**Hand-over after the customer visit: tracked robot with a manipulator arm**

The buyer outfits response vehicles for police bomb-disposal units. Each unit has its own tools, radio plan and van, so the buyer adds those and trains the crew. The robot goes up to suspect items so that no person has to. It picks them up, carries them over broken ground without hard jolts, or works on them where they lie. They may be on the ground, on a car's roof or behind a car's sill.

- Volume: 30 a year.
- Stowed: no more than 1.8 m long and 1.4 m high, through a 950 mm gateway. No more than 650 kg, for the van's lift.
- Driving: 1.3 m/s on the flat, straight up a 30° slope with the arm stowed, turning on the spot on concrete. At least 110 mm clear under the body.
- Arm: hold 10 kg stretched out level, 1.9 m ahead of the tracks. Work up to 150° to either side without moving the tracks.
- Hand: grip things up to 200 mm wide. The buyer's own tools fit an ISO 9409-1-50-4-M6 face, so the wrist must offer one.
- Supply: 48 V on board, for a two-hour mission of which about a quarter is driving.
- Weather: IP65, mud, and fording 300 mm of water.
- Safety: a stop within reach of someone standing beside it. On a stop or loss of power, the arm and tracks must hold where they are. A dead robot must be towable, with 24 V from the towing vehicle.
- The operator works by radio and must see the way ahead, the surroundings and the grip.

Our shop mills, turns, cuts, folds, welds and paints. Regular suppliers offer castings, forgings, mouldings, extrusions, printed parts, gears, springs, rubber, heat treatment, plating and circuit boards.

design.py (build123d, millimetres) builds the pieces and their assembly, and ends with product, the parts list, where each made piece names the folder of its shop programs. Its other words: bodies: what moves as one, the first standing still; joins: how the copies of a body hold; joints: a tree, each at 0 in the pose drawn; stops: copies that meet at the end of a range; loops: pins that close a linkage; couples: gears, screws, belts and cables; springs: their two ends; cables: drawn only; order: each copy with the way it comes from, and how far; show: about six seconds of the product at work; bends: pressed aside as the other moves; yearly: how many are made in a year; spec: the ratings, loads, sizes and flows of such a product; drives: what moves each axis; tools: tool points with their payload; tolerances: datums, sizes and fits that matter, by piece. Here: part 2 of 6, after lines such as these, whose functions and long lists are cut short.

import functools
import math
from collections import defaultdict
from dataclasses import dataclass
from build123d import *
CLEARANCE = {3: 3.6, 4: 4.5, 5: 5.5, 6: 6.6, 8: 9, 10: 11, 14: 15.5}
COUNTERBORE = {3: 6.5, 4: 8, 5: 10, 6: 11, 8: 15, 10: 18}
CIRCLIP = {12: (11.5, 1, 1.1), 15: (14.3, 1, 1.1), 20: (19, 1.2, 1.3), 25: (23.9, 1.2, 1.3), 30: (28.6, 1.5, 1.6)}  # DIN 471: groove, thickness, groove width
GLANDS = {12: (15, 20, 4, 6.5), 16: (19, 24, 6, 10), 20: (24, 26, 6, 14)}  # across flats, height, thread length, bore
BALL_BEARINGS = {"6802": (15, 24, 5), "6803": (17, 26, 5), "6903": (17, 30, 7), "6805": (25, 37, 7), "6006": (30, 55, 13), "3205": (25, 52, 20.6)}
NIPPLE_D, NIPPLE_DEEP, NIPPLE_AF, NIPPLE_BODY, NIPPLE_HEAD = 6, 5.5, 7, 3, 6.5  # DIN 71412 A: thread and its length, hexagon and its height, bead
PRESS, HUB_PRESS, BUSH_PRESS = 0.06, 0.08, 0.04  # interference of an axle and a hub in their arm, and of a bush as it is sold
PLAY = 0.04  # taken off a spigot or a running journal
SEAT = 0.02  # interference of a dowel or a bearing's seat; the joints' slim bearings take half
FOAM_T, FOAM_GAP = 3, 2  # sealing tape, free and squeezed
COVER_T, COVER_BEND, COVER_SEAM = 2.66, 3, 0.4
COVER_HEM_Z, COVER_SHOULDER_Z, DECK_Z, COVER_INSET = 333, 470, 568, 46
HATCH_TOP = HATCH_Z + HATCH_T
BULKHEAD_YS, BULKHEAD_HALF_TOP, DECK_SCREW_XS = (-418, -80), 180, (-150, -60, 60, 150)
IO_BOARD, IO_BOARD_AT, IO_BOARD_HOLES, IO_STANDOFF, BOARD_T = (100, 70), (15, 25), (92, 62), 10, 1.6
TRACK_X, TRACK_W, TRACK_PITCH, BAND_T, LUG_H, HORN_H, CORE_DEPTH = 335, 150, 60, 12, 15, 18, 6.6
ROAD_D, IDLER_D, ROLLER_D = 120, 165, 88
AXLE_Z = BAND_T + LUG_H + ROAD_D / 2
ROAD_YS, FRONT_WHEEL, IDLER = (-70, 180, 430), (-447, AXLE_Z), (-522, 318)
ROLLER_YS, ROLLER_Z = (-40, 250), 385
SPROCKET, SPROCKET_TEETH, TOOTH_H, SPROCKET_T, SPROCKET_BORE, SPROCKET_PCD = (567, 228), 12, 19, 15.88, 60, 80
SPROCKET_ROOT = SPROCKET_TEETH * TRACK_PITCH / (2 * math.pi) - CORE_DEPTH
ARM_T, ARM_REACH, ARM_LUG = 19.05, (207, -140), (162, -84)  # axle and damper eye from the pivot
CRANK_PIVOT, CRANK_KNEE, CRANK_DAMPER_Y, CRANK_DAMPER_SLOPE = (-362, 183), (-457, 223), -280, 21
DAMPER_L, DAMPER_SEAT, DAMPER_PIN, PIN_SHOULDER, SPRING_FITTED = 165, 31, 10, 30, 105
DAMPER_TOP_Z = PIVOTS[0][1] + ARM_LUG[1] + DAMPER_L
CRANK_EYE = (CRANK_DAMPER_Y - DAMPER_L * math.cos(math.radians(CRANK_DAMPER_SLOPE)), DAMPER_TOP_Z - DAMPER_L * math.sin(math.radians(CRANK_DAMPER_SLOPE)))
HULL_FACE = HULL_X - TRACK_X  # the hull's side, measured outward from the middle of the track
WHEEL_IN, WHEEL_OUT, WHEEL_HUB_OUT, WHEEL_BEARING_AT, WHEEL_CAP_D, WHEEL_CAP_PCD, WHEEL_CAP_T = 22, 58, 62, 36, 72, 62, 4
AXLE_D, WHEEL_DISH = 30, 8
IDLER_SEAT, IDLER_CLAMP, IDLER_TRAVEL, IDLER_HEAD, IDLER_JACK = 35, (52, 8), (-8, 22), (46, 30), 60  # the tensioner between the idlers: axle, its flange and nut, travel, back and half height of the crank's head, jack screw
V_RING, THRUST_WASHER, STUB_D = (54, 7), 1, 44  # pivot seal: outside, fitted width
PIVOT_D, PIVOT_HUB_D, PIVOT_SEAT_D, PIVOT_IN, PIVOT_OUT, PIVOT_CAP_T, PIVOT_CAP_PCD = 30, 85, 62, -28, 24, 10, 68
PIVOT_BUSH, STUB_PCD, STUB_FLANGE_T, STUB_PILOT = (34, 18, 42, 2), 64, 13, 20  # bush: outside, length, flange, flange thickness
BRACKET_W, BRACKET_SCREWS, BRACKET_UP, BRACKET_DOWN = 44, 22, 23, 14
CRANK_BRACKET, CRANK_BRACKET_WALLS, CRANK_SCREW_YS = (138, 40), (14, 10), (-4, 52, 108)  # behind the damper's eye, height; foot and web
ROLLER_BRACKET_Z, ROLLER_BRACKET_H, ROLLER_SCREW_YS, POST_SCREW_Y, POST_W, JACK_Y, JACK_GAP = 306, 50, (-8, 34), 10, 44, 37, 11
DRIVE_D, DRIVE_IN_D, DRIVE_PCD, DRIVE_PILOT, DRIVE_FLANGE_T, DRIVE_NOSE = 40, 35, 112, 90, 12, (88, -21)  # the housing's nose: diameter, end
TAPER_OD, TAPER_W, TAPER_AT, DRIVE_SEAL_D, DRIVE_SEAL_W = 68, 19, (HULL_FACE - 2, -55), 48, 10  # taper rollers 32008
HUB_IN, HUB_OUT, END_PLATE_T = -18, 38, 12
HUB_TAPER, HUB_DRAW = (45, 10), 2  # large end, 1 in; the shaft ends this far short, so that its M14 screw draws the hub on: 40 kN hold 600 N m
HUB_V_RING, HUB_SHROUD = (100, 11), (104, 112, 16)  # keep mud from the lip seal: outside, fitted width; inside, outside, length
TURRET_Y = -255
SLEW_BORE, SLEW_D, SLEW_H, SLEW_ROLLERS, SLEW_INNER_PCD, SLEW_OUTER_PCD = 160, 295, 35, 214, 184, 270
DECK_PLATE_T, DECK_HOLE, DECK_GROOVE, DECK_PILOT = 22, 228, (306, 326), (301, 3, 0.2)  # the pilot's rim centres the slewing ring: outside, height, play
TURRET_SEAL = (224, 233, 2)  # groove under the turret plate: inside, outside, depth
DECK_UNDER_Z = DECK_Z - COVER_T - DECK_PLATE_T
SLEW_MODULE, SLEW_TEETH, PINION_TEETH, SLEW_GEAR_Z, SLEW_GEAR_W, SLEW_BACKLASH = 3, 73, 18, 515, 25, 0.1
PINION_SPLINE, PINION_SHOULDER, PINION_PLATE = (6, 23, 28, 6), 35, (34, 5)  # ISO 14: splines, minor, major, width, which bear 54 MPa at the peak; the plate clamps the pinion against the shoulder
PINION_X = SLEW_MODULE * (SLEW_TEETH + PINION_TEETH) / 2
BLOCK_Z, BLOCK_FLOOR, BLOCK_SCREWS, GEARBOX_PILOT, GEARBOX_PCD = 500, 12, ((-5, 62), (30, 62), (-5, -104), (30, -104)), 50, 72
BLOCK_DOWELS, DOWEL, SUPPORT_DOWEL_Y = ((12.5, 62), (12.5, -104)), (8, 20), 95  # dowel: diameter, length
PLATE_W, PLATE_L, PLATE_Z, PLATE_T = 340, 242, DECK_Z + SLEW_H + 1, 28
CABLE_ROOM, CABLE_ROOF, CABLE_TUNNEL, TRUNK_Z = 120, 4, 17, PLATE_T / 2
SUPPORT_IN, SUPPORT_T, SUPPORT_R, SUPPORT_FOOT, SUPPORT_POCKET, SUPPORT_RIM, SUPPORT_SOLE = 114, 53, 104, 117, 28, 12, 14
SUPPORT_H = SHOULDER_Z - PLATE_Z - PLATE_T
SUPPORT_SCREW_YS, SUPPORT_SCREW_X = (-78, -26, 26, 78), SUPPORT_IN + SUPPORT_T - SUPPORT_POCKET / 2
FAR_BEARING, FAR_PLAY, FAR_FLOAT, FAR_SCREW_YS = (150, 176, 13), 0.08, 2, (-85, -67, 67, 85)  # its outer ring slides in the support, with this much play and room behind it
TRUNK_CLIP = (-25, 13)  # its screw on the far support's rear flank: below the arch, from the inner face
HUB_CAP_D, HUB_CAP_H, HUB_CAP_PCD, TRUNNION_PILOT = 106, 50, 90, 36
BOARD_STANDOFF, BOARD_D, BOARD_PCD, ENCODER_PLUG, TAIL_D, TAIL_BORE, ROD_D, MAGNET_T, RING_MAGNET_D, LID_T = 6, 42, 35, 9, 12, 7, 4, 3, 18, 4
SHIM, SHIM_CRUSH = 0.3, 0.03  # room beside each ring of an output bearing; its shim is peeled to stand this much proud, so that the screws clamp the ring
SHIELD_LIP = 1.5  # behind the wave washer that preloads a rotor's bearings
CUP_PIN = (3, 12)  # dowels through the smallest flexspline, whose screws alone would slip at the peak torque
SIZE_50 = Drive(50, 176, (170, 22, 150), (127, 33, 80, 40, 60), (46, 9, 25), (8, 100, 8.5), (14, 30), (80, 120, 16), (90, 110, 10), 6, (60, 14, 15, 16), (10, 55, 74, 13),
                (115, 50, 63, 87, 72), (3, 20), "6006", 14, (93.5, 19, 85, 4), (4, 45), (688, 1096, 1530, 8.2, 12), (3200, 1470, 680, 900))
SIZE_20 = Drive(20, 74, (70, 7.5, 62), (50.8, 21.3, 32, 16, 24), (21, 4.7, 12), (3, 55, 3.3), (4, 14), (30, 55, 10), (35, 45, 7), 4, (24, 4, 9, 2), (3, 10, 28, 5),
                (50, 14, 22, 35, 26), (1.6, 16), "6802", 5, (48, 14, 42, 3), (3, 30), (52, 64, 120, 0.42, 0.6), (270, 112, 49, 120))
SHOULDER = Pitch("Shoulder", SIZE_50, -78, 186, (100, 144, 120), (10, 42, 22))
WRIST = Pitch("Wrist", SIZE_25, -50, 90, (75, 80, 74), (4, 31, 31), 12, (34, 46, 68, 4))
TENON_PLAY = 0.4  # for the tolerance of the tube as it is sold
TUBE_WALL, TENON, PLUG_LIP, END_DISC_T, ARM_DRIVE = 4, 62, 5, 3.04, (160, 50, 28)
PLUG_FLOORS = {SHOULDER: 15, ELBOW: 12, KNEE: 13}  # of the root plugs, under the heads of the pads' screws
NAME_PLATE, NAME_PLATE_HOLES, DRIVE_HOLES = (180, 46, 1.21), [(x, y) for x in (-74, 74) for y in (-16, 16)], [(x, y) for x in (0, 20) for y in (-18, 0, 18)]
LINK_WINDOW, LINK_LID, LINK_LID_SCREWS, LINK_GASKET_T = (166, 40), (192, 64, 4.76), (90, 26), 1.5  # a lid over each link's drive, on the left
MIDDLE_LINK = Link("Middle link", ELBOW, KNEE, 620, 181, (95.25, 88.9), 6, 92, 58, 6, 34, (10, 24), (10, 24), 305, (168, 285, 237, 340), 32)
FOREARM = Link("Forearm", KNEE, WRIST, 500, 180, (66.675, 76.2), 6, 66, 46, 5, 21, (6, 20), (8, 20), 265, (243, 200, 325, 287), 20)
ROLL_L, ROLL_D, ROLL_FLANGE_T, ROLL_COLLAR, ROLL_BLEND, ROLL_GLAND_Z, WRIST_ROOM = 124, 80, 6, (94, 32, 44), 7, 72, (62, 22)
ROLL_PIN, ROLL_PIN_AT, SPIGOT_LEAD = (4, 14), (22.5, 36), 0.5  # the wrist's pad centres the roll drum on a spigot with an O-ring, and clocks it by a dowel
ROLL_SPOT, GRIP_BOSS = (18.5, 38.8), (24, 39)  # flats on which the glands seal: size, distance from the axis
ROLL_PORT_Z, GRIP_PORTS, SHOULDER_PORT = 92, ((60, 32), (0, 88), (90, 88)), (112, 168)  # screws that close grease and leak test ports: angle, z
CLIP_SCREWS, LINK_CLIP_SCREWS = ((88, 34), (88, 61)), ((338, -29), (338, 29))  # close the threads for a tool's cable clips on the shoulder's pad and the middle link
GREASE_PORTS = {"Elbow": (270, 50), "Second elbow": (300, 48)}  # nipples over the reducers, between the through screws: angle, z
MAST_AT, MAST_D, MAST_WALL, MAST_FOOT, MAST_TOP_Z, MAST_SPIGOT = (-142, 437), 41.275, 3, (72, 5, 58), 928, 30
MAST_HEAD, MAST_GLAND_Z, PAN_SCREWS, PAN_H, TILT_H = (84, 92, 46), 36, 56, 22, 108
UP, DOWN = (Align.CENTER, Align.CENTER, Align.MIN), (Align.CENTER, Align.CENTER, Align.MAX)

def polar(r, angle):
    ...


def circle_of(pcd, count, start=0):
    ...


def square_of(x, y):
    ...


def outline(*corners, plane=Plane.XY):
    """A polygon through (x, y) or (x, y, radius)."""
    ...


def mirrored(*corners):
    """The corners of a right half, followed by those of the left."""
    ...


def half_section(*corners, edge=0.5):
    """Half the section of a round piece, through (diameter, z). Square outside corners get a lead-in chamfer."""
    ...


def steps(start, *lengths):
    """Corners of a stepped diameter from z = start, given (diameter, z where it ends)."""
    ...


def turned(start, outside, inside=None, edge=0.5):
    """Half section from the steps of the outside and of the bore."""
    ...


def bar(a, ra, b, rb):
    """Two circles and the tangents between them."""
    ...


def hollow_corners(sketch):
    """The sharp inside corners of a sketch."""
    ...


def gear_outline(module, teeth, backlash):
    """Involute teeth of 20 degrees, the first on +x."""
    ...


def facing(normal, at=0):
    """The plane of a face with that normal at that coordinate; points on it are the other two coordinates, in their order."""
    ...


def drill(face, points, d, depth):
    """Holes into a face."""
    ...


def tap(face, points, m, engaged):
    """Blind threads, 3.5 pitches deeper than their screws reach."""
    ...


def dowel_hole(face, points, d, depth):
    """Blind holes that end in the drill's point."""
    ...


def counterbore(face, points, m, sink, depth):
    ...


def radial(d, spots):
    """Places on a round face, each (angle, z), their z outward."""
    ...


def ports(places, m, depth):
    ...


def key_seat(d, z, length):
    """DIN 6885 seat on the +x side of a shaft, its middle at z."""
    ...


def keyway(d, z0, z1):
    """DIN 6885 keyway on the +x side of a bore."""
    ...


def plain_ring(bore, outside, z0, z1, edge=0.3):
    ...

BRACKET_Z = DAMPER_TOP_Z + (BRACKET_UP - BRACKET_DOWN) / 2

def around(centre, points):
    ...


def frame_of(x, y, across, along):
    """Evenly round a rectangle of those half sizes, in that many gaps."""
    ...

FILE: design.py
def make_axle():
    bore, outside, width = BALL_BEARINGS["3205"]
    groove, _, wide = CIRCLIP[bore]
    clip = WHEEL_BEARING_AT + width
    end = clip + 4
    with BuildPart() as axle:
        lead = steps(-end, (bore - SEAT, -WHEEL_BEARING_AT), (AXLE_D - 0.2, -ARM_T / 2 - 2))  # a cone leads into the press fit
        revolve(half_section((0, -end), *lead, *steps(-ARM_T / 2, (AXLE_D + PRESS, ARM_T / 2), (AXLE_D + 3, WHEEL_BEARING_AT), (bore - SEAT, end)), (0, end)), Axis.Z)
        for k in (-1, 1):
            revolve(outline((groove / 2, k * clip), (bore, k * clip), (bore, k * (clip + wide)), (groove / 2, k * (clip + wide)), plane=Plane.XZ), Axis.Z, mode=Mode.SUBTRACT)
    return axle.part


IDLER_THREAD = (1 - WHEEL_IN, 0.5 - ARM_T / 2)


def make_idler_axle():
    """Slides in the crank's slot; its nut draws the flange tight against the crank."""
    bore, outside, width = BALL_BEARINGS["3205"]
    groove, _, wide = CIRCLIP[bore]
    clip, journal = WHEEL_BEARING_AT + width, bore - SEAT
    inner = [(journal, -clip - wide), (groove, -clip), (journal, -WHEEL_BEARING_AT), (AXLE_D + 2, IDLER_THREAD[0]), (IDLER_SEAT, IDLER_THREAD[1]), (IDLER_SEAT - 2.4, IDLER_THREAD[1] + 4)]
    outer = [(IDLER_SEAT, ARM_T / 2), (IDLER_CLAMP[0], ARM_T / 2 + IDLER_CLAMP[1]), (AXLE_D + 2, WHEEL_BEARING_AT), (journal, clip), (groove, clip + wide), (journal, clip + 4)]
    with BuildPart() as axle:
        revolve(turned(-clip - 4, inner + outer), Axis.Z)
    return axle.part


def lever(legs, eye, eye_root, head=None):
    """A suspension arm about its pivot, with a wheel axle at the end of each leg and a lug for the damper."""
    with BuildPart() as arm:
        with BuildSketch():
            Circle(PIVOT_HUB_D / 2)
            for leg in legs:
                add(bar((0, 0), 27, leg[0], 24))
                for knee, axle in zip(leg, leg[1:]):
                    add(bar(knee, 24, axle, 24))
            add(bar(eye_root, 20, eye, 14))
            if head:
                add(head)
            offset(amount=8)
            offset(amount=-8)  # rounds the hollow corners
        extrude(amount=ARM_T / 2, both=True)
        top = facing("+z", ARM_T / 2)
        drill(top, [(0, 0)], PIVOT_SEAT_D, ARM_T)
        drill(top, [legs[0][-1]], AXLE_D, ARM_T)
        drill(top, [eye], DAMPER_PIN, ARM_T)
    return arm.part


def make_swing_arm():
    return lever([[ARM_REACH]], ARM_LUG, (0.74 * ARM_REACH[0], 0.74 * ARM_REACH[1]))


IDLER_EYE = (IDLER[0] - CRANK_PIVOT[0], IDLER[1] - CRANK_PIVOT[1])


def make_bell_crank():
    """A jack screw pushes the idlers' axle forward in a slot: that takes up 31 of track, or lets out 11 to fit it."""
    wheel, knee, eye = ((y - CRANK_PIVOT[0], z - CRANK_PIVOT[1]) for y, z in (FRONT_WHEEL, CRANK_KNEE, CRANK_EYE))
    (x, y), (slack, tight), (back, half) = IDLER_EYE, IDLER_TRAVEL, IDLER_HEAD
    head = outline((x + back, y - half, 5), (x + back, y + half, 5), (x - tight - half, y + half, half - 2), (x - tight - half, y - half, half - 2))
    with BuildPart() as crank:
        add(lever([[wheel], [knee, IDLER_EYE]], eye, knee, head))
        with BuildSketch():
            with Locations((x - (slack + tight) / 2, y)):
                SlotCenterToCenter(tight - slack, IDLER_SEAT + 0.3)
        extrude(amount=ARM_T / 2, both=True, mode=Mode.SUBTRACT)
        drill(facing("+x", x + back), [(y, 0)], 10, back)
    return crank.part


PIVOT_CLIP = PIVOT_OUT + PIVOT_BUSH[3] + 0.2 + THRUST_WASHER


def make_pivot_stub():
    groove, _, wide = CIRCLIP[PIVOT_D]
    clip, journal = PIVOT_CLIP, PIVOT_D - PLAY
    with BuildPart() as stub:
        revolve(turned(HULL_FACE - 6, [(STUB_PILOT - PLAY, HULL_FACE), (84, HULL_FACE + STUB_FLANGE_T), (STUB_D, PIVOT_IN - PIVOT_BUSH[3]), (journal, clip), (groove, clip + wide), (journal, clip + 3.8)]), Axis.Z)
        drill(facing("-z", HULL_FACE), circle_of(STUB_PCD, 4, 45), CLEARANCE[10], STUB_FLANGE_T)
    return stub.part


def make_pivot_hub():
    with BuildPart() as hub:
        lead = steps(PIVOT_IN, (PIVOT_SEAT_D - 0.4, -ARM_T / 2 - 2))  # a cone leads into the press fit
        seat = steps(-ARM_T / 2, (PIVOT_SEAT_D + HUB_PRESS, ARM_T / 2), (PIVOT_HUB_D, PIVOT_OUT))
        revolve(half_section((PIVOT_BUSH[0], PIVOT_IN), *lead, *seat, (PIVOT_BUSH[0], PIVOT_OUT), edge=0.8), Axis.Z)
        tap(facing("+z", PIVOT_OUT), circle_of(PIVOT_CAP_PCD, 4, 45), 5, 7.5)
    return hub.part


def make_pivot_cap():
    top = PIVOT_OUT + PIVOT_CAP_T
    with BuildPart() as cap:
        revolve(turned(PIVOT_OUT, [(PIVOT_HUB_D, top)], [(48, top - 2), (0, top)], 1), Axis.Z)
        counterbore(facing("+z", top), circle_of(PIVOT_CAP_PCD, 4, 45), 5, 5, PIVOT_CAP_T)
    return cap.part


FORK = 10.2  # half the gap for a damper's eye
EAR = PIN_SHOULDER - FORK


def make_spring_bracket():
    """Origin at the damper's upper eye; x outward, z up."""
    plan = [(HULL_FACE, BRACKET_W / 2), (-46, BRACKET_W / 2, 8), (-28, 14, 8), (EAR, 14, 2)]
    with BuildPart() as bracket:
        extrude(outline(*plan, *[(c[0], -c[1], *c[2:]) for c in plan[::-1]], plane=Plane.XY.offset(-BRACKET_DOWN)), BRACKET_UP + BRACKET_DOWN)
        with Locations((0, 0, 15)):
            Box(2 * FORK, BRACKET_W, 40, align=DOWN, mode=Mode.SUBTRACT)
        drill(facing("+x", EAR), [(0, 0)], DAMPER_PIN, EAR - FORK)
        tap(facing("+x", -FORK), [(0, 0)], 8, 11)
        tap(facing("-x", HULL_FACE), [(k * BRACKET_SCREWS / 2, BRACKET_Z - DAMPER_TOP_Z) for k in (-1, 1)], 10, 18)
    return bracket.part


def make_crank_bracket():
    """Origin at the recoil damper's eye; x outward, y to the rear. Its long foot takes the spring's thrust. Turned over, it serves the other side."""
    (back, height), (foot, web) = CRANK_BRACKET, CRANK_BRACKET_WALLS
    with BuildPart() as bracket:
        with BuildSketch():
            add(outline((HULL_FACE, -BRACKET_W / 2), (-52, -BRACKET_W / 2, 8), (-34, -14, 8), (EAR, -14, 2), (EAR, back, 4), (HULL_FACE, back)))
            add(outline((HULL_FACE + foot, 34, 10), (EAR - web, 34, 10), (EAR - web, back - web, 10), (HULL_FACE + foot, back - web, 10)), mode=Mode.SUBTRACT)
            with Locations((0, -14)):
                SlotCenterToCenter(54, 2 * FORK, rotation=90, mode=Mode.SUBTRACT)
        extrude(amount=height / 2, both=True)
        drill(facing("+x", EAR), [(0, 0)], DAMPER_PIN, EAR - FORK)
        tap(facing("+x", -FORK), [(0, 0)], 8, 11)
        tap(facing("-x", HULL_FACE), [(y, 0) for y in CRANK_SCREW_YS], 10, 18)
    return bracket.part


def make_roller_bracket():
    """Origin under the rollers' axle; x outward, y to the rear. Turned over, it serves the other side."""
    seat, half = -ARM_T / 2, POST_W / 2 + 0.2
    with BuildPart() as bracket:
        plan = outline((HULL_FACE, -half), (seat, -half), (seat, half + 7, 7), (11, half + 7, 2), (11, JACK_Y + 13, 2), (HULL_FACE, JACK_Y + 13))
        extrude(plan, ROLLER_BRACKET_H / 2, both=True)
        tap(facing("+x", seat), [(k * POST_SCREW_Y, 0) for k in (-1, 1)], 8, 16)
        tap(facing("-x", HULL_FACE), [(y, 0) for y in ROLLER_SCREW_YS], 10, 18)
    return bracket.part


JACK_LUG = (ROLLER_BRACKET_Z + ROLLER_BRACKET_H / 2 + JACK_GAP - ROLLER_Z, 16)  # underside from the axle, height


def make_roller_post():
    """Slides on its slots: the jack screw sets the height of the top run, and two screws clamp it."""
    half, foot, (low, high) = POST_W / 2, ROLLER_BRACKET_Z - ROLLER_Z - 28, JACK_LUG
    with BuildPart() as post:
        with BuildSketch():
            add(outline((-half, 0), (-half, foot, 4), (half, foot, 4), (half, low, 5), (JACK_Y + 12, low, 3), (JACK_Y + 12, low + high, 3), (half, low + high, 5), (half, 0)))
            Circle(half)
            with Locations([(k * POST_SCREW_Y, ROLLER_BRACKET_Z - ROLLER_Z - 2) for k in (-1, 1)]):
                SlotOverall(28, CLEARANCE[8], rotation=90, mode=Mode.SUBTRACT)
        extrude(amount=ARM_T / 2, both=True)
        drill(facing("+z", ARM_T / 2), [(0, 0)], AXLE_D, ARM_T)
        drill(facing("+y", low + high), [(JACK_Y, 0)], 10, high)
    return post.part


def make_spring(strut):
    wire, outside, coils, free = strut.spring
    return plain_ring(outside - 2 * wire, outside, 0, SPRING_FITTED, 0)


def make_sprocket():
    with BuildPart() as sprocket:
        with BuildSketch():
            Circle(SPROCKET_ROOT)
            with PolarLocations(0, SPROCKET_TEETH):
                add(outline((SPROCKET_ROOT - 4, -12), (SPROCKET_ROOT + TOOTH_H, -4, 3), (SPROCKET_ROOT + TOOTH_H, 4, 3), (SPROCKET_ROOT - 4, 12)))
            with PolarLocations(0, 6, 30):
                add(outline((56, 0, 8), (90, -26, 8), (90, 26, 8)), mode=Mode.SUBTRACT)
        extrude(amount=SPROCKET_T / 2, both=True)
        drill(facing("+z", SPROCKET_T / 2), [(0, 0)], SPROCKET_BORE, SPROCKET_T)
        drill(facing("+z", SPROCKET_T / 2), circle_of(SPROCKET_PCD, 6), CLEARANCE[8], SPROCKET_T)
    return sprocket.part


def taper_d(z):
    return HUB_TAPER[0] - (z - HUB_IN) / HUB_TAPER[1]


HUB_KEY, SHAFT_END = (42, 9.5, 45), HUB_OUT - HUB_DRAW  # keys: shaft, middle, length


def make_sprocket_hub():
    inside, outside, length = HUB_SHROUD
    rim = steps(HUB_IN - length, (outside, -SPROCKET_T / 2), (SPROCKET_BORE - PLAY, HUB_OUT))
    with BuildPart() as hub:
        revolve(half_section(*rim, (taper_d(HUB_OUT), HUB_OUT), (taper_d(HUB_IN), HUB_IN), (inside, HUB_IN), (inside, HUB_IN - length), edge=0.8), Axis.Z)
        keyway(HUB_KEY[0], HUB_IN, HUB_OUT)
        drill(facing("-z", HUB_IN), circle_of(SPROCKET_PCD, 6), 8, -HUB_IN - SPROCKET_T / 2)
    return hub.part


def make_end_plate():
    return plain_ring(CLEARANCE[14], DRIVE_D + 14, HUB_OUT, HUB_OUT + END_PLATE_T, 1)


DRIVE_THREAD = (TAPER_AT[0] - 16, TAPER_AT[0])
DRIVE_END, DRIVE_KEYS = TAPER_AT[0] - 106, (HUB_KEY, (DRIVE_IN_D, TAPER_AT[0] - 62, 80))
DRIVE_FITS, DRIVE_LAND = (DRIVE_IN_D - PLAY, DRIVE_D + SEAT), (TAPER_AT[1] + TAPER_W, HUB_IN - HUB_DRAW)  # in the reducer and in the bearings; hardened for the lip seal


def make_drive_shaft(stock=0):  # the reducer's journal, the bearings' seat, the seal's land and the taper are ground
    (journal, seat), (start, end) = DRIVE_FITS, DRIVE_LAND
    inner = steps(DRIVE_END, (journal + stock, DRIVE_THREAD[0]), (DRIVE_D, DRIVE_THREAD[1] - 3), (DRIVE_D - 2.4, DRIVE_THREAD[1] + 1), (seat + stock, start), (DRIVE_SEAL_D + stock, end))
    taper = [(taper_d(z) + stock - broken, z) for z, broken in ((end, 0), (SHAFT_END - 0.8, 0), (SHAFT_END, 1.6))]
    with BuildPart() as shaft:
        revolve(half_section((0, DRIVE_END), *inner, *taper, (0, SHAFT_END), edge=0.8), Axis.Z)
        for sizes in DRIVE_KEYS:
            key_seat(*sizes)
        tap(facing("+z", SHAFT_END), [(0, 0)], 14, 26)
    return shaft.part


def make_drive_housing():
    flange = HULL_FACE + DRIVE_FLANGE_T
    with BuildPart() as housing:
        revolve(turned(HULL_FACE - 5, [(DRIVE_PILOT - PLAY, HULL_FACE), (DRIVE_PCD + 22, flange), (DRIVE_NOSE[0] + 5, HUB_IN - HUB_V_RING[1]), DRIVE_NOSE], [(TAPER_OD - SEAT, TAPER_AT[0] + TAPER_W), (TAPER_OD - 8, TAPER_AT[1]), (TAPER_OD - SEAT, DRIVE_NOSE[1])], 0.8), Axis.Z)
        drill(facing("+z", flange), circle_of(DRIVE_PCD, 6), CLEARANCE[10], DRIVE_FLANGE_T)
    return housing.part


TRACK_WHEELS = [(SPROCKET, SPROCKET_ROOT), *[((y, ROLLER_Z), ROLLER_D / 2) for y in ROLLER_YS[::-1]], (IDLER, IDLER_D / 2), (FRONT_WHEEL, ROAD_D / 2), ((ROAD_YS[-1], AXLE_Z), ROAD_D / 2)]


def track_wraps():
    """For each wheel that turns the track: centre, radius, and the angles at which the track meets and leaves it."""
    leaves = [math.degrees(math.atan2(b[1] - a[1], b[0] - a[0]) - math.acos((ra - rb) / math.dist(a, b))) for (a, ra), (b, rb) in zip(TRACK_WHEELS, TRACK_WHEELS[1:] + TRACK_WHEELS)]
    return [(Vector(c), r, meets, meets + (off - meets) % 360) for (c, r), meets, off in zip(TRACK_WHEELS, leaves[-1:] + leaves, leaves)]


def track_loop(offset):
    wraps = [[c + Vector(polar(r + offset, a)) for a in (meets, (meets + off) / 2, off)] for c, r, meets, off in track_wraps()]
    with BuildSketch() as loop:
        with BuildLine():
            for arc, following in zip(wraps, wraps[1:] + wraps):
                ThreePointArc(*arc)
                Line(arc[2], following[0])
        make_face()
    return loop.sketch


def track_links():
    """A plane on the track's inner face at each half pitch, its z outward; the first is a sprocket hole."""
    wraps, runs = track_wraps(), []
    for (c, r, meets, off), (c2, r2, _, _) in zip(wraps, wraps[1:] + wraps):
        a, b = c + Vector(polar(r, off)), c2 + Vector(polar(r2, off))
        runs += [(math.radians(off - meets) * (r + CORE_DEPTH), c, c, r, meets, off), ((b - a).length, a, b, 0, off, off)]
    total = sum(run[0] for run in runs)
    count, planes = 2 * round(total / TRACK_PITCH), []
    for k in range(count):
        s = (k * total / count + runs[0][0] / 2) % total
        for length, a, b, r, meets, off in runs:
            if s <= length:
                angle = meets + (off - meets) * s / length
                planes.append(Plane(a + (b - a) * (s / length) + Vector(polar(r, angle)), x_dir=(*polar(1, angle + 90), 0), z_dir=(*polar(1, angle), 0)))
                break
            s -= length
    return planes


def make_track():  # drawn taut; the stiff rubber bellies out a little under the idler
    """Drawn flat like the side plate. Stepped lugs outside, two rows of guide horns inside, sprocket holes between them."""
    edge, planes = TRACK_W / 2 - 1, track_links()
    foot, crown = [(-17, 14), (17, 14), (17, 38), (24, 48), (24, edge), (-10, edge), (-10, 48), (-17, 38)], [(-7, 19), (6, 19), (6, 39), (14, 49), (14, edge - 9), (1, edge - 9), (1, 49), (-7, 39)]
    with BuildPart() as link:
        for k in (-1, 1):
            loft([outline(*[(x, k * y) for x, y in row], plane=Plane.XY.offset(z)) for row, z in ((foot, BAND_T - 5), (crown, BAND_T + LUG_H))], ruled=True)
            extrude(outline((-9, 3), (-4, -HORN_H), (4, -HORN_H), (9, 3), plane=Plane.XZ.offset(k * 15.5)), 4.5, both=True)
    with BuildPart() as track:
        extrude(track_loop(BAND_T) - track_loop(0), TRACK_W / 2, both=True)
        with Locations(*[p.location for p in planes[1::2]]):
            add(link.part)
        with Locations(*[p.location for p in planes[::2]]):
            Box(28, 20, 40, mode=Mode.SUBTRACT)
        split(bisect_by=Plane.XZ, keep=Keep.BOTTOM)  # the lugs flatten on the ground
    return track.part


# ================================================================ turret
DECK_SCREWS = [(x, y - TURRET_Y) for x in DECK_SCREW_XS for y in BULKHEAD_YS]
DOWEL_DEPTH, SUPPORT_WEB = DOWEL[1] / 2 + 1.5, SUPPORT_T - SUPPORT_POCKET


def make_deck_plate():
    top = DECK_Z - COVER_T
    with BuildPart() as deck:
        extrude(outline(*mirrored((BULKHEAD_HALF_TOP, BULKHEAD_YS[0] - TURRET_Y - 14, 10), (BULKHEAD_HALF_TOP, BULKHEAD_YS[1] - TURRET_Y + 14, 10)), plane=Plane.XY.offset(DECK_UNDER_Z)), DECK_PLATE_T)
        with Locations((0, 0, top)):
            Cylinder(DECK_PILOT[0] / 2, COVER_T + DECK_PILOT[1], align=UP)
        drill(facing("+z", DECK_Z + DECK_PILOT[1]), [(0, 0)], SLEW_D + DECK_PILOT[2], DECK_PILOT[1])
        add(plain_ring(*DECK_GROOVE, top - FOAM_GAP, top, 0), mode=Mode.SUBTRACT)
        drill(facing("+z", DECK_Z), [(0, 0)], DECK_HOLE, DECK_Z - DECK_UNDER_Z)
        drill(facing("+z", DECK_Z), circle_of(SLEW_OUTER_PCD, 12, 15), 10, DECK_Z - DECK_UNDER_Z)
        counterbore(facing("+z", top), DECK_SCREWS, 8, 9, DECK_PLATE_T)
        tap(facing("-z", DECK_UNDER_Z), around((PINION_X, 0), BLOCK_SCREWS), 8, 12)
        drill(facing("-z", DECK_UNDER_Z), around((PINION_X, 0), BLOCK_DOWELS), DOWEL[0] + SEAT, DOWEL_DEPTH)
        for d, depth in ((PINION_PLATE[0] + 3, 3), (COUNTERBORE[8], 11)):  # room for the pinion's plate and screw
            drill(facing("-z", DECK_UNDER_Z), [(PINION_X, 0)], d, depth)
    return deck.part


def make_drive_block():
    height = DECK_UNDER_Z - BLOCK_Z
    with BuildPart() as block:
        extrude(outline((-34, -116, 6), (42, -116, 6), (42, 75, 6), (-34, 75, 6)), height)
        with BuildSketch(Plane.XY.offset(BLOCK_FLOOR)):
            with Locations((-PINION_X, 0)):
                Circle(DECK_HOLE / 2)
            with Locations((-8, 0)):
                RectangleRounded(88, 72, 10)
        extrude(amount=height, mode=Mode.SUBTRACT)
        drill(facing("-z"), [(0, 0)], GEARBOX_PILOT, BLOCK_FLOOR)
        counterbore(facing("+z", BLOCK_FLOOR), circle_of(GEARBOX_PCD, 4, 45), 6, 6.5, BLOCK_FLOOR)
        drill(facing("-z"), BLOCK_SCREWS, CLEARANCE[8], height)
        drill(facing("+z", height), BLOCK_DOWELS, DOWEL[0] - SEAT, DOWEL_DEPTH)
    return block.part


RING_GEAR_H, RING_SPIGOT = DECK_Z - SLEW_GEAR_Z, 4


def make_ring_gear(spigot_d=SLEW_BORE - PLAY):
    height = RING_GEAR_H
    with BuildPart() as gear:
        extrude(gear_outline(SLEW_MODULE, SLEW_TEETH, SLEW_BACKLASH), SLEW_GEAR_W)
        revolve(turned(SLEW_GEAR_W - 5, [(SLEW_INNER_PCD + 22, height), (spigot_d, height + RING_SPIGOT)]), Axis.Z)
        drill(facing("-z"), [(0, 0)], SLEW_BORE - 14, height + RING_SPIGOT)
        drill(facing("-z"), circle_of(SLEW_INNER_PCD, 12, 15), CLEARANCE[10], height)  # they leave a rim of 1.2 tooth depths
    return gear.part


def spline_outline(play=0):
    count, minor, major, width = PINION_SPLINE
    with BuildSketch() as sketch:
        Circle((minor - play) / 2)
        with PolarLocations(0, count):
            Rectangle(major, width - play, align=(Align.MIN, Align.CENTER))
        Circle((major - 10 * play) / 2, mode=Mode.INTERSECT)
    return sketch.sketch


def make_pinion():
    with BuildPart() as pinion:
        extrude(gear_outline(SLEW_MODULE, PINION_TEETH, SLEW_BACKLASH), SLEW_GEAR_W)
        extrude(spline_outline(), SLEW_GEAR_W, mode=Mode.SUBTRACT)
    return pinion.part


def make_pinion_plate():
    return plain_ring(CLEARANCE[8], PINION_PLATE[0], 0, PINION_PLATE[1], 0.5)


NEAR_SCREWS, FAR_SCREWS = [(-SUPPORT_SCREW_X, y) for y in SUPPORT_SCREW_YS], [(SUPPORT_SCREW_X, y) for y in FAR_SCREW_YS]
CORNER_BOLTS, INNER_SCREWS = NEAR_SCREWS[::3] + FAR_SCREWS[::3], NEAR_SCREWS[1:3] + FAR_SCREWS[1:3]  # nuts have room under the plate's corners
SUPPORT_DOWELS = [(-SUPPORT_IN - SUPPORT_WEB / 2, k * SUPPORT_DOWEL_Y) for k in (-1, 1)]  # the near support alone locates the shoulder


def make_turret_plate():
    with BuildPart() as plate:
        extrude(outline(*[(x * PLATE_W / 2, y * PLATE_L / 2, 3) for x, y in ((1, 1), (-1, 1), (-1, -1), (1, -1))]), PLATE_T)
        Cylinder(SLEW_INNER_PCD / 2 + 14, 1, align=DOWN)
        Cylinder((SLEW_BORE - PLAY) / 2, 4, align=DOWN)
        top = facing("+z", PLATE_T)
        drill(facing("-z", -4), [(0, 0)], CABLE_ROOM, PLATE_T + 4 - CABLE_ROOF)  # the harness bends in here, and leaves by a gland at the rear
        drill(facing("+y", PLATE_L / 2), [(0, TRUNK_Z)], CABLE_TUNNEL, PLATE_L / 2)
        tap(facing("+y", PLATE_L / 2), [(0, TRUNK_Z)], 20, GLANDS[20][2])
        counterbore(top, circle_of(SLEW_INNER_PCD, 12, 15), 10, 11, PLATE_T + 1)
        tap(top, INNER_SCREWS, 10, 16)
        drill(top, CORNER_BOLTS, CLEARANCE[10], PLATE_T)
        drill(top, SUPPORT_DOWELS, DOWEL[0] - SEAT, DOWEL_DEPTH)
        add(plain_ring(*TURRET_SEAL[:2], 0, TURRET_SEAL[2], 0), mode=Mode.SUBTRACT)
    return plate.part


def splay(radius, foot, drop):
    return math.degrees(math.acos(radius / math.hypot(foot, drop)) - math.atan2(drop, foot))


def arch(radius, foot, drop):
    """An arch whose legs splay out to the foot."""
    tangent = polar(radius, splay(radius, foot, drop))
    with BuildSketch() as sketch:
        with BuildLine():
            Polyline((-tangent[0], tangent[1]), (-foot, -drop), (foot, -drop), tangent)
            ThreePointArc(tangent, (0, radius), (-tangent[0], tangent[1]))
        make_face()
    return sketch.sketch


def support(screws):
    """Origin on the shoulder's axis in the inner face; z outward, y up."""
    with BuildPart() as block:
        extrude(arch(SUPPORT_R, SUPPORT_FOOT, SUPPORT_H), SUPPORT_T)
        with BuildSketch(Plane.XY.offset(SUPPORT_T)) as pocket:
            add(arch(SUPPORT_R - SUPPORT_RIM, SUPPORT_FOOT - SUPPORT_RIM - 1, SUPPORT_H - SUPPORT_SOLE))
            fillet(pocket.vertices().group_by(Axis.Y)[0], 10)
        extrude(amount=-SUPPORT_POCKET, mode=Mode.SUBTRACT)
        drill(facing("-y", -SUPPORT_H), [(y, SUPPORT_SCREW_X - SUPPORT_IN) for x, y in screws], CLEARANCE[10], SUPPORT_SOLE)
    return block.part


def make_near_support():
    with BuildPart() as block:
        add(support(NEAR_SCREWS))
        dowel_hole(facing("-y", -SUPPORT_H), [(k * SUPPORT_DOWEL_Y, SUPPORT_WEB / 2) for k in (-1, 1)], DOWEL[0] + SEAT, DOWEL_DEPTH)
        drill(facing("-z"), [(0, 0)], TRUNNION_PILOT, SUPPORT_WEB)
        drill(facing("-z"), out_holes(SIZE_50), CLEARANCE[SIZE_50.out[1]], SUPPORT_WEB)
        drill(facing("-z"), out_pins(SIZE_50), SIZE_50.pins[0] + SEAT, SUPPORT_WEB)
        tap(facing("+z", SUPPORT_WEB), circle_of(HUB_CAP_PCD, 6, 30), 5, 10)
    return block.part


CLIP_SEAT = Rot(0, 0, splay(SUPPORT_R, SUPPORT_FOOT, SUPPORT_H)) * Pos(SUPPORT_R, *TRUNK_CLIP) * Rot(0, 90, 0)


def make_far_support():
    """It has no dowels: the bearing aligns it before its screws are tightened."""
    with BuildPart() as block:
        add(support(FAR_SCREWS))
        drill(facing("-z"), [(0, 0)], FAR_BEARING[1] + FAR_PLAY, 1 + FAR_BEARING[2] + FAR_FLOAT)
        drill(facing("-z"), [(0, 0)], FAR_BEARING[0] + 6, SUPPORT_WEB)
        ports([CLIP_SEAT], 5, 11)
    return block.part


def make_trunnion():
    """In the shoulder drive's coordinates."""
    back = -SUPPORT_IN - SHOULDER.output_x
    with BuildPart() as trunnion:
        revolve(turned(back - 6, [(TRUNNION_PILOT - PLAY, back), (SIZE_50.d, 0)], [(0, -SIZE_50.pilot), (SIZE_50.seal[0], 0)], 0.8), Axis.Z)
        drill(facing("-z", back), out_holes(SIZE_50), CLEARANCE[SIZE_50.out[1]], -back)
        drill(facing("-z", back), out_pins(SIZE_50), SIZE_50.pins[0] + SEAT, -back)
    return trunnion.part


def make_hub_cap():
    with BuildPart() as cap:
        revolve(turned(0, [(HUB_CAP_D, HUB_CAP_H)], [(HUB_CAP_PCD - 8.5, HUB_CAP_H - 9), (0, HUB_CAP_H)], 1), Axis.Z)
        counterbore(facing("+z", HUB_CAP_H), circle_of(HUB_CAP_PCD, 6, 30), 5, 5, HUB_CAP_H)
    return cap.part


# ================================================================ mast
MAST_BORE, MAST_L = MAST_D - 2 * MAST_WALL, MAST_TOP_Z + MAST_SPIGOT - HATCH_TOP - MAST_FOOT[1]
PAN_HOLES = square_of(PAN_SCREWS / 2, PAN_SCREWS / 2)


def make_mast_foot():
    d, t, pcd = MAST_FOOT
    with BuildPart() as foot:
        revolve(turned(0, [(d, t), (MAST_BORE - 0.4, t + 2 * MAST_SPIGOT)]), Axis.Z)
        drill(facing("-z"), [(0, 0)], 14, t + 2 * MAST_SPIGOT)
        drill(facing("+z", t), circle_of(pcd, 4, 45), CLEARANCE[5], t)
        drill(facing("+y", MAST_BORE / 2), [(0, t + k * MAST_SPIGOT / 2) for k in (1, 3)], 5, MAST_BORE / 2)
    return foot.part


def make_mast():
    with BuildPart() as mast:
        revolve(turned(0, [(MAST_D, MAST_L)], [(MAST_BORE, MAST_L)], 0), Axis.Z)
        drill(facing("+y", MAST_D / 2), [(0, k * MAST_SPIGOT / 2) for k in (1, 3)], CLEARANCE[5], MAST_D / 2)
    return mast.part

def make_mast_head():
    w, l, h = MAST_HEAD
    with BuildPart() as head:
        with BuildSketch():
            RectangleRounded(w, l, 8)
        extrude(amount=h)
        drill(facing("-z"), [(0, 0)], MAST_D + 0.4, MAST_SPIGOT)
        drill(facing("-z"), [(0, 0)], 20, h)
        drill(facing("+x", w / 2), [(0, MAST_SPIGOT / 2)], 8, w / 2)
        drill(facing("+y", l / 2), [(0, MAST_GLAND_Z)], 8.5, l / 2)
        tap(facing("+y", l / 2), [(0, MAST_GLAND_Z)], 12, GLANDS[12][2])
        counterbore(facing("-z"), PAN_HOLES, 5, 8, h)
    return head.part


# ================================================================ joint drives: one set of pieces for each size
def tie_holes(j):
    return circle_of(j.spline[2], 12, 15)


def out_holes(j):
    return circle_of(j.out[0], 8, 22.5)


def out_pins(j, turn=0):
    return circle_of(j.pins[2], 4, 45 + turn)


def cup_pins(j):
    return circle_of(j.cup[4], 4, 22.5)


def cup_holes(j):
    return circle_of(j.cup[4], 8)


def post_holes(j):
    return circle_of(j.post_pcd, 4, 45)


def brake_holes(j):
    return circle_of(j.brake[2], 3, 30)


BOARD_HOLES = circle_of(BOARD_PCD, 3, 90)


def output_rounds(j):
    """Diameter and end of the seal's land, which is hard chromed, and of the bearing's seat. Both are ground."""
    return (j.seal[0] - PLAY, j.cross_z - SHIM), (j.cross[0] + SEAT / 2, j.disc_z)


def make_output_shaft(j, stock=0):
    with BuildPart() as shaft:
        revolve(turned(-j.pilot, [(d + stock, z) for d, z in output_rounds(j)], [(0, j.disc_z - 5), (j.cup[3] - 4, j.disc_z)]), Axis.Z)
        tap(facing("-z", -j.pilot), out_holes(j), j.out[1], j.out[2])
        tap(facing("+z", j.disc_z), cup_holes(j), j.cup_screw[0], j.cup_screw[1] - j.boss_t - j.disc_t)
        drill(facing("-z", -j.pilot), out_pins(j), j.pins[0] - SEAT, j.pins[3] + 1)
        if j is SIZE_20:
            drill(facing("+z", j.disc_z), cup_pins(j), CUP_PIN[0] - SEAT, CUP_PIN[1] - j.boss_t - j.disc_t + 1)
    return shaft.part


def make_clamp_disc(j):
    """Holds the bearing's inner ring, centres the flexspline, and carries the encoder rod."""
    with BuildPart() as disc:
        revolve(turned(j.disc_z - 4, [(j.cup[3] - 4 - PLAY, j.disc_z), (j.seal[0], j.cup_z), (j.cup[3] - PLAY, j.cup_z + 3)], edge=0.4), Axis.Z)
        drill(facing("+z", j.cup_z + 3), [(0, 0)], ROD_D + 0.03, j.disc_t + 7)
        drill(facing("+z", j.cup_z), cup_holes(j), CLEARANCE[j.cup_screw[0]], j.disc_t)
        if j is SIZE_20:
            drill(facing("+z", j.cup_z), cup_pins(j), CUP_PIN[0] + SEAT, j.disc_t)
    return disc.part


def cap_bore(j):
    return [(j.seal[0] + 3, 2.5), (j.seal[1], j.cross_z - SHIM), (j.cross[1], j.drum_z)]


def make_bearing_cap(j):
    with BuildPart() as cap:
        revolve(turned(1, [(ROLL_D if j is SIZE_20 else j.d, j.drum_z)], cap_bore(j)), Axis.Z)
        counterbore(facing("-z", 1), tie_holes(j), j.tie[0], j.tie[2], j.drum_z)
    return cap.part


def make_motor_housing(j):
    stator, (bore, outside, width) = j.motor[0], j.ball
    inside = [(j.hub[0] + 3, j.hub_z + 0.5), (outside - 3, j.ball_z), (outside + SEAT, j.wall_z), (stator - 3, j.stack_z), (stator + PLAY, j.shield_z)]
    with BuildPart() as housing:
        revolve(turned(j.flange_z, [(j.spline[0] - 2 * PLAY, j.wall_z), (j.tube_d, j.shield_z)], inside, 0.4), Axis.Z)
        through = j.spline[2] - j.tie[0] > j.tube_d  # where the threads come out beside the stator's tube
        tap(facing("-z", j.flange_z), tie_holes(j), j.tie[0], j.wall_z - j.flange_z if through else 1 + j.tie[2] + j.tie[1] - j.flange_z)
        tap(facing("+z", j.shield_z), post_holes(j), j.post[0], 2 * j.post[0])
    return housing.part


def rotor_key(j):
    """Shaft diameter, middle and length of the wave generator's key."""
    return j.hub[2], (j.spline_z + j.hub_z) / 2, 2 * int((j.hub_z - j.spline_z - 2) / 2)


def make_rotor_shaft(j):
    groove, _, wide = CIRCLIP[j.hub[2]]
    journal, collar, nose, end = j.ball[0] + SEAT / 2, j.ball[0] + 2.6, j.hub[2] - PLAY / 2, j.tail_z + MAGNET_T + 0.5
    seat = (j.stack_z - 2, j.stack_z + j.motor[1] + 2)
    outside = [(nose, j.spline_z - wide), (groove, j.spline_z), (nose, j.hub_z), (journal, j.wall_z), (collar, seat[0]), (j.motor[4] - PLAY, seat[1]), (j.motor[4] + 3, seat[1] + 1.5),
               (collar, j.rear_z), (journal, j.brake_z - 1), (TAIL_D - PLAY / 2, end)]
    start, tail = j.spline_z - 3.5, (7 if j.shaft_bore >= TAIL_BORE else 6) * TAIL_BORE
    with BuildPart() as shaft:
        revolve(turned(start, outside, edge=0.4), Axis.Z)
        drill(facing("+z", end), [(0, 0)], TAIL_BORE, tail)
        drill(facing("-z", start), [(0, 0)], j.shaft_bore, end - tail - start)
        key_seat(*rotor_key(j))
        with Locations((TAIL_D / 2 - 1, 0, j.brake_z + 0.5)):  # flat for the brake's hub
            Box(2, TAIL_D, end, align=(Align.MIN, Align.CENTER, Align.MIN), mode=Mode.SUBTRACT)
    return shaft.part


def lead_window(j):
    """Middle, length and width of the window in which the motor's leads pass from the winding out round the brake."""
    inner, outer = j.lead_r - 3, j.motor[0] / 2 + 4
    return (inner + outer) / 2, outer - inner, 3 * j.leads[0] + 3


def make_end_shield(j):
    (bore, outside, width), (middle, *window) = j.ball, lead_window(j)
    with BuildPart() as shield:
        revolve(turned(j.shield_z - 2, [(j.motor[0], j.shield_z), (j.tube_d, j.brake_z)], [(outside + SEAT, j.brake_z - SHIELD_LIP), (int(j.wave[0]), j.brake_z)], 0.4), Axis.Z)
        back, through = facing("+z", j.brake_z), width + 3
        drill(back, post_holes(j), CLEARANCE[j.post[0]], through)
        drill(back, brake_holes(j), j.brake[3], through)
        with BuildSketch(Plane.XY.offset(j.brake_z)):
            with Locations((middle, 0)):
                RectangleRounded(*window, 2.6)
        extrude(amount=-through, mode=Mode.SUBTRACT)
    return shield.part


def make_encoder_rod(j):
    with BuildPart() as rod:
        revolve(turned(j.disc_z - 4, [(ROD_D, j.tail_z + 0.5)], edge=0), Axis.Z)
    return rod.part


def make_encoder_board():
    with BuildPart() as board:
        Cylinder(BOARD_D / 2, BOARD_T, align=UP)
        drill(facing("+z", BOARD_T), BOARD_HOLES, 3.2, BOARD_T)
    return board.part


GRIP_DRUM_L, GRIP_GLAND_Z, COVER_SPIGOT, O_RING = 66, SIZE_20.lid_z - 10, 7, 1.5
GRIP_BOSS_Z = GRIP_GLAND_Z - GRIP_BOSS[0] / 2
ROLL_PORTS = radial(ROLL_D, [(angle, ROLL_PORT_Z) for angle in (140, 210, 280)])
COLLAR_SCREWS = [polar((ROLL_D + ROLL_COLLAR[0]) / 4, 90 * k + turn) for k in range(4) for turn in (-15, 15)]


def o_ring_bore(j):
    return j.spline[0] - 2.4


def spigot_steps(j, start):
    """The steps of a spigot that plugs into a drum's bore, with the groove for its O-ring."""
    d, middle = j.spline[0] - 0.1, start + COVER_SPIGOT / 2
    return [(d, middle - 1), (o_ring_bore(j), middle + 1), (d, start + COVER_SPIGOT)]


def make_motor_cover(j, start):
    """A cup that plugs into the drum, over an O-ring. The shoulder's is also the journal of the far bearing."""
    end, mouth = j.lid_z + LID_T, start - COVER_SPIGOT
    outside = spigot_steps(j, mouth)
    if j is SIZE_50:
        seat = SUPPORT_IN + 1 - SHOULDER.output_x
        outside += [(j.d, seat - 2), (FAR_BEARING[0] + 8, seat), (FAR_BEARING[0] + 2 * SEAT, seat + FAR_BEARING[2]), (j.tube_d + 7, end)]
    else:
        outside += [(j.d, start + 4), (j.tube_d + 6, end)] if j.d > j.tube_d + 10 else [(j.d, end)]
    with BuildPart() as cover:
        revolve(turned(mouth, outside, [(j.tube_d + 0.6, j.lid_z), (0, end)]), Axis.Z)
        drill(facing("+z", end), post_holes(j), CLEARANCE[j.post[0]], LID_T)
        if j is SIZE_20:
            with BuildSketch(Plane.XY.offset(end)) as boss:
                Circle(j.d / 2)
                Rectangle(*GRIP_BOSS[::-1], align=(Align.MIN, Align.CENTER))
                fillet(hollow_corners(boss.sketch_local), 4)
                Circle(j.d / 2 - 2, mode=Mode.SUBTRACT)
            extrude(amount=GRIP_BOSS_Z - end)
            drill(facing("+x", GRIP_BOSS[1]), [(0, GRIP_GLAND_Z)], j.gland, j.d / 2)
            ports(radial(j.d, GRIP_PORTS[1:]), 3, 6)
        else:
            drill(facing("+z", end), [(j.gland_r, 0)], j.gland, LID_T)
    return cover.part


# ================================================================ drums
def drum_section(j, outside):
    cup = j.cup[0] + 2
    rib = min(j.cross[1] - 7, cup - 2)
    return turned(j.drum_z, outside, [(j.cross[1] - SEAT / 2, j.disc_z), (rib, j.cup_z - 0.5), (cup, j.spline_z), (j.spline[0], outside[-1][1])])


def pad_holes(joint):
    m, y, z = joint.pad_screws
    return [(a, b - joint.output_x) for a, b in square_of(y, z)]


def drum_blank(joint, stock=0):
    """The outside of a drum, in its drive's coordinates, with the pad for the outer link on +x."""
    j, (reach, height, width) = joint.drive, joint.pad
    with BuildPart() as blank:
        with BuildSketch(Plane.XY.offset(-joint.output_x)) as pad:
            Circle(j.d / 2)
            Rectangle(reach + stock, height, align=(Align.MIN, Align.CENTER))
            fillet(hollow_corners(pad.sketch_local), 12)
        extrude(amount=width / 2, both=True)
        revolve(turned(j.drum_z, [(j.d, joint.drum_l)]), Axis.Z)
    return blank.part


def make_pitch_drum(joint):
    j, (reach, height, width), middle = joint.drive, joint.pad, -joint.output_x
    with BuildPart() as drum:
        add(drum_blank(joint))
        revolve(drum_section(j, [(2 * (reach + height), joint.drum_l)]), Axis.Z, mode=Mode.INTERSECT)
        drill(facing("-z", j.drum_z), tie_holes(j), CLEARANCE[j.tie[0]], j.spline_z - j.drum_z)
        m = joint.pad_screws[0]
        tap(facing("+x", reach), pad_holes(joint), m, pad_screw(joint) - (ROLL_FLANGE_T if joint is WRIST else PLUG_FLOORS[joint]))
        if joint is SHOULDER:
            ports(radial(j.d, [SHOULDER_PORT]), 3, 6)
            tap(facing("+y", height / 2), CLIP_SCREWS, 5, 8)
        if joint.name in GREASE_PORTS:
            ports(radial(j.d, [GREASE_PORTS[joint.name]]), 3, (j.d - j.cup[0]) / 2)
            ports(radial(j.d, [GREASE_PORTS[joint.name]]), NIPPLE_D, 9)
        if joint is WRIST:
            *corners, (d, end) = steps(0, *spigot_steps(SIZE_20, 0))
            section = half_section((0, 0), *corners, (d, end - SPIGOT_LEAD), (d - 2 * SPIGOT_LEAD, end), (0, end), edge=0)
            revolve(Pos(reach, 0, middle) * Rot(0, 90, 0) * section, Axis((0, 0, middle), (1, 0, 0)))
            drill(facing("+x", reach), [(ROLL_PIN_AT[1], middle + ROLL_PIN_AT[0])], ROLL_PIN[0] - SEAT, ROLL_PIN[1] - ROLL_FLANGE_T + 1.5)
            drill(facing("+x", reach + end), [(0, middle)], WRIST_ROOM[0], WRIST_ROOM[1] + end)  # room for the roll drive's leads
            drill(facing("+z", middle + width / 2), [(reach - 13, 0)], 16, width / 2)
    return drum.part


def pad_screw(joint):
    return {10: 30, 8: 25, 6: 22, 4: 14}[joint.pad_screws[0]]


def make_roll_drum():
    j, (collar, low, high), side = SIZE_20, ROLL_COLLAR, ROLL_D + 1.5
    corners = square_of(*WRIST.pad_screws[1:])
    with BuildPart() as drum:
        revolve(drum_section(j, [(ROLL_D, low), (collar, high), (ROLL_D, ROLL_L)]), Axis.Z)
        revolve(half_section((ROLL_D, high - 1), (collar, high - 1), (collar, high), (ROLL_D, high + ROLL_BLEND), edge=0), Axis.Z)
        with BuildSketch(Plane.XY.offset(ROLL_L)):
            RectangleRounded(side, side, 9)
            Circle(ROLL_D / 2 - 1, mode=Mode.SUBTRACT)
        extrude(amount=-ROLL_FLANGE_T)
        drill(facing("-z", j.drum_z), tie_holes(j), CLEARANCE[j.tie[0]], j.spline_z - j.drum_z)
        drill(facing("+z", ROLL_L), corners, CLEARANCE[4], ROLL_FLANGE_T)
        drill(facing("+z", ROLL_L), [ROLL_PIN_AT], ROLL_PIN[0] + SEAT, ROLL_FLANGE_T)
        drill(facing("-z", low), corners, CLEARANCE[4], high + ROLL_BLEND - low)  # a straight driver passes here
        drill(facing("+x", ROLL_D / 2), [(0, ROLL_GLAND_Z)], ROLL_SPOT[0], ROLL_D / 2 - ROLL_SPOT[1])
        drill(facing("+x", ROLL_D / 2), [(0, ROLL_GLAND_Z)], 12, ROLL_D / 2)
        tap(facing("-z", low), COLLAR_SCREWS, 3, 6)
        ports(ROLL_PORTS, 3, 6)
    return drum.part


def make_grip_drum():
    j = SIZE_20
    with BuildPart() as drum:
        revolve(drum_section(j, [(j.d, GRIP_DRUM_L + COVER_SPIGOT)]), Axis.Z)
        ports(radial(j.d, GRIP_PORTS[:1]), 3, 12)
        drill(facing("-z", j.drum_z), tie_holes(j), CLEARANCE[j.tie[0]], j.spline_z - j.drum_z)
    return drum.part


# ================================================================ links: x along the link from its root axis, z along that axis
LID_SCREWS = frame_of(*LINK_LID_SCREWS, 3, 1)


def make_tube(link):
    height, width = link.section
    with BuildPart() as tube:
        with BuildSketch(Plane.YZ.offset(link.start)):
            Rectangle(height, width)
            Rectangle(height - 2 * TUBE_WALL, width - 2 * TUBE_WALL, mode=Mode.SUBTRACT)
        extrude(amount=link.end - link.start)
        near, far = facing("-z", -width / 2), facing("+z", width / 2)
        drill(near, link.root_holes + link.tip_holes, CLEARANCE[link.screw], width)
        drill(near, link.root_pins, link.root_pin[0] - SEAT, width)  # reamed through tube and tenon together once the screws are tight; here each is reamed alone
        drill(near, link.pin_holes, link.pin[0] + 0.5, TUBE_WALL)
        drill(near, link.drive_holes, CLEARANCE[4], TUBE_WALL)
        if link is MIDDLE_LINK:
            drill(near, LINK_CLIP_SCREWS, 5, TUBE_WALL)
        if link is FOREARM:
            drill(facing("+y", height / 2), link.under_holes, CLEARANCE[link.screw], TUBE_WALL)
        with BuildSketch(Plane.XY.offset(width / 2)):
            with Locations((link.drive_at, 0)):
                RectangleRounded(*LINK_WINDOW, 10)
        extrude(amount=-TUBE_WALL, mode=Mode.SUBTRACT)
        drill(far, around((link.drive_at, 0), LID_SCREWS), 3, TUBE_WALL)
        for x, thread in link.sockets:
            if not link.in_lid(x):
                drill(far, [(x, 0)], thread, TUBE_WALL)
    return tube.part


def lid_blank(t):
    with BuildPart() as blank:
        with BuildSketch():
            RectangleRounded(*LINK_LID[:2], 5)
        extrude(amount=t)
        drill(facing("-z"), LID_SCREWS, CLEARANCE[3], t)
    return blank.part


def make_link_lid(link):
    """Carries the sockets; their short leads are plugged into the drive before it is screwed down."""
    with BuildPart() as lid:
        add(lid_blank(LINK_LID[2]))
        for x, thread in link.sockets:
            if link.in_lid(x):
                drill(facing("-z"), [(x - link.drive_at, 0)], thread, LINK_LID[2])
    return lid.part


def make_link_gasket():
    with BuildPart() as gasket:
        add(lid_blank(LINK_GASKET_T))
        with BuildSketch():
            RectangleRounded(*LINK_WINDOW, 10)
        extrude(amount=LINK_GASKET_T, mode=Mode.SUBTRACT)
    return gasket.part


def make_name_plate():
    with BuildPart() as plate:
        with BuildSketch():
            RectangleRounded(*NAME_PLATE[:2], 2)
        extrude(amount=NAME_PLATE[2])
        drill(facing("-z"), NAME_PLATE_HOLES, CLEARANCE[4], NAME_PLATE[2])
    return plate.part


def plug(link, at, way, lip, tenon, holes, flange, pocket):
    """A pocketed tenon that runs from x = at into the tube, behind a lip. It seats on the tube's right wall; epoxy shim fills the play at the left."""
    height, width = (size - 2 * TUBE_WALL for size in link.section)
    with BuildPart() as block:
        with BuildSketch(Plane.YZ.offset(at)):
            Rectangle(*flange)
        extrude(amount=-way * lip)
        with BuildSketch(Plane.YZ.offset(at)):
            with Locations((0, -TENON_PLAY / 2)):
                RectangleRounded(height - TENON_PLAY, width - TENON_PLAY, 2)
        extrude(amount=way * tenon)
        with BuildSketch(Plane.YZ.offset(at + way * tenon)):
            RectangleRounded(pocket, width - 2 * link.plug_wall, 11)
        extrude(amount=-way * (tenon + lip - (PLUG_FLOORS[link.root] if way > 0 else PLUG_LIP)), mode=Mode.SUBTRACT)
        for face in (facing("-z", -width / 2), facing("+z", width / 2)):
            drill(face, holes, link.screw, link.plug_wall + 4)
    return block.part


def make_root_plug(link):
    m, y, z = link.root.pad_screws
    with BuildPart() as block:
        add(plug(link, link.start, 1, link.flange_t, TENON, link.root_holes, link.root.pad[1:], link.section[0] - 2 * TUBE_WALL - 7))
        drill(facing("-x", link.root.pad[0]), square_of(y, z), CLEARANCE[m], PLUG_FLOORS[link.root])
        for face in (facing("-z", -link.section[1] / 2), facing("+z", link.section[1] / 2)):
            drill(face, link.root_pins, link.root_pin[0] - SEAT, link.root_pin[1] + 1.5)
    return block.part


def make_tip_plug(link):
    """Solid under the dowels, whose holes are blind."""
    with BuildPart() as block:
        add(plug(link, link.end, -1, PLUG_LIP, link.lap, link.tip_holes, link.section, 2 * link.spread - link.pin[0] - 4))
        dowel_hole(facing("-z", cheek_floor(link)), link.pin_holes, link.pin[0] - SEAT, link.pin[1] + 1.5)
        if link is FOREARM:
            tap(facing("+y", link.section[0] / 2), link.under_holes, link.screw, 12)
    return block.part


def cheek_floor(link):
    """z of the pocket's floor, where the cheek's screws bear."""
    return -link.section[1] / 2 - 1.5 * link.screw
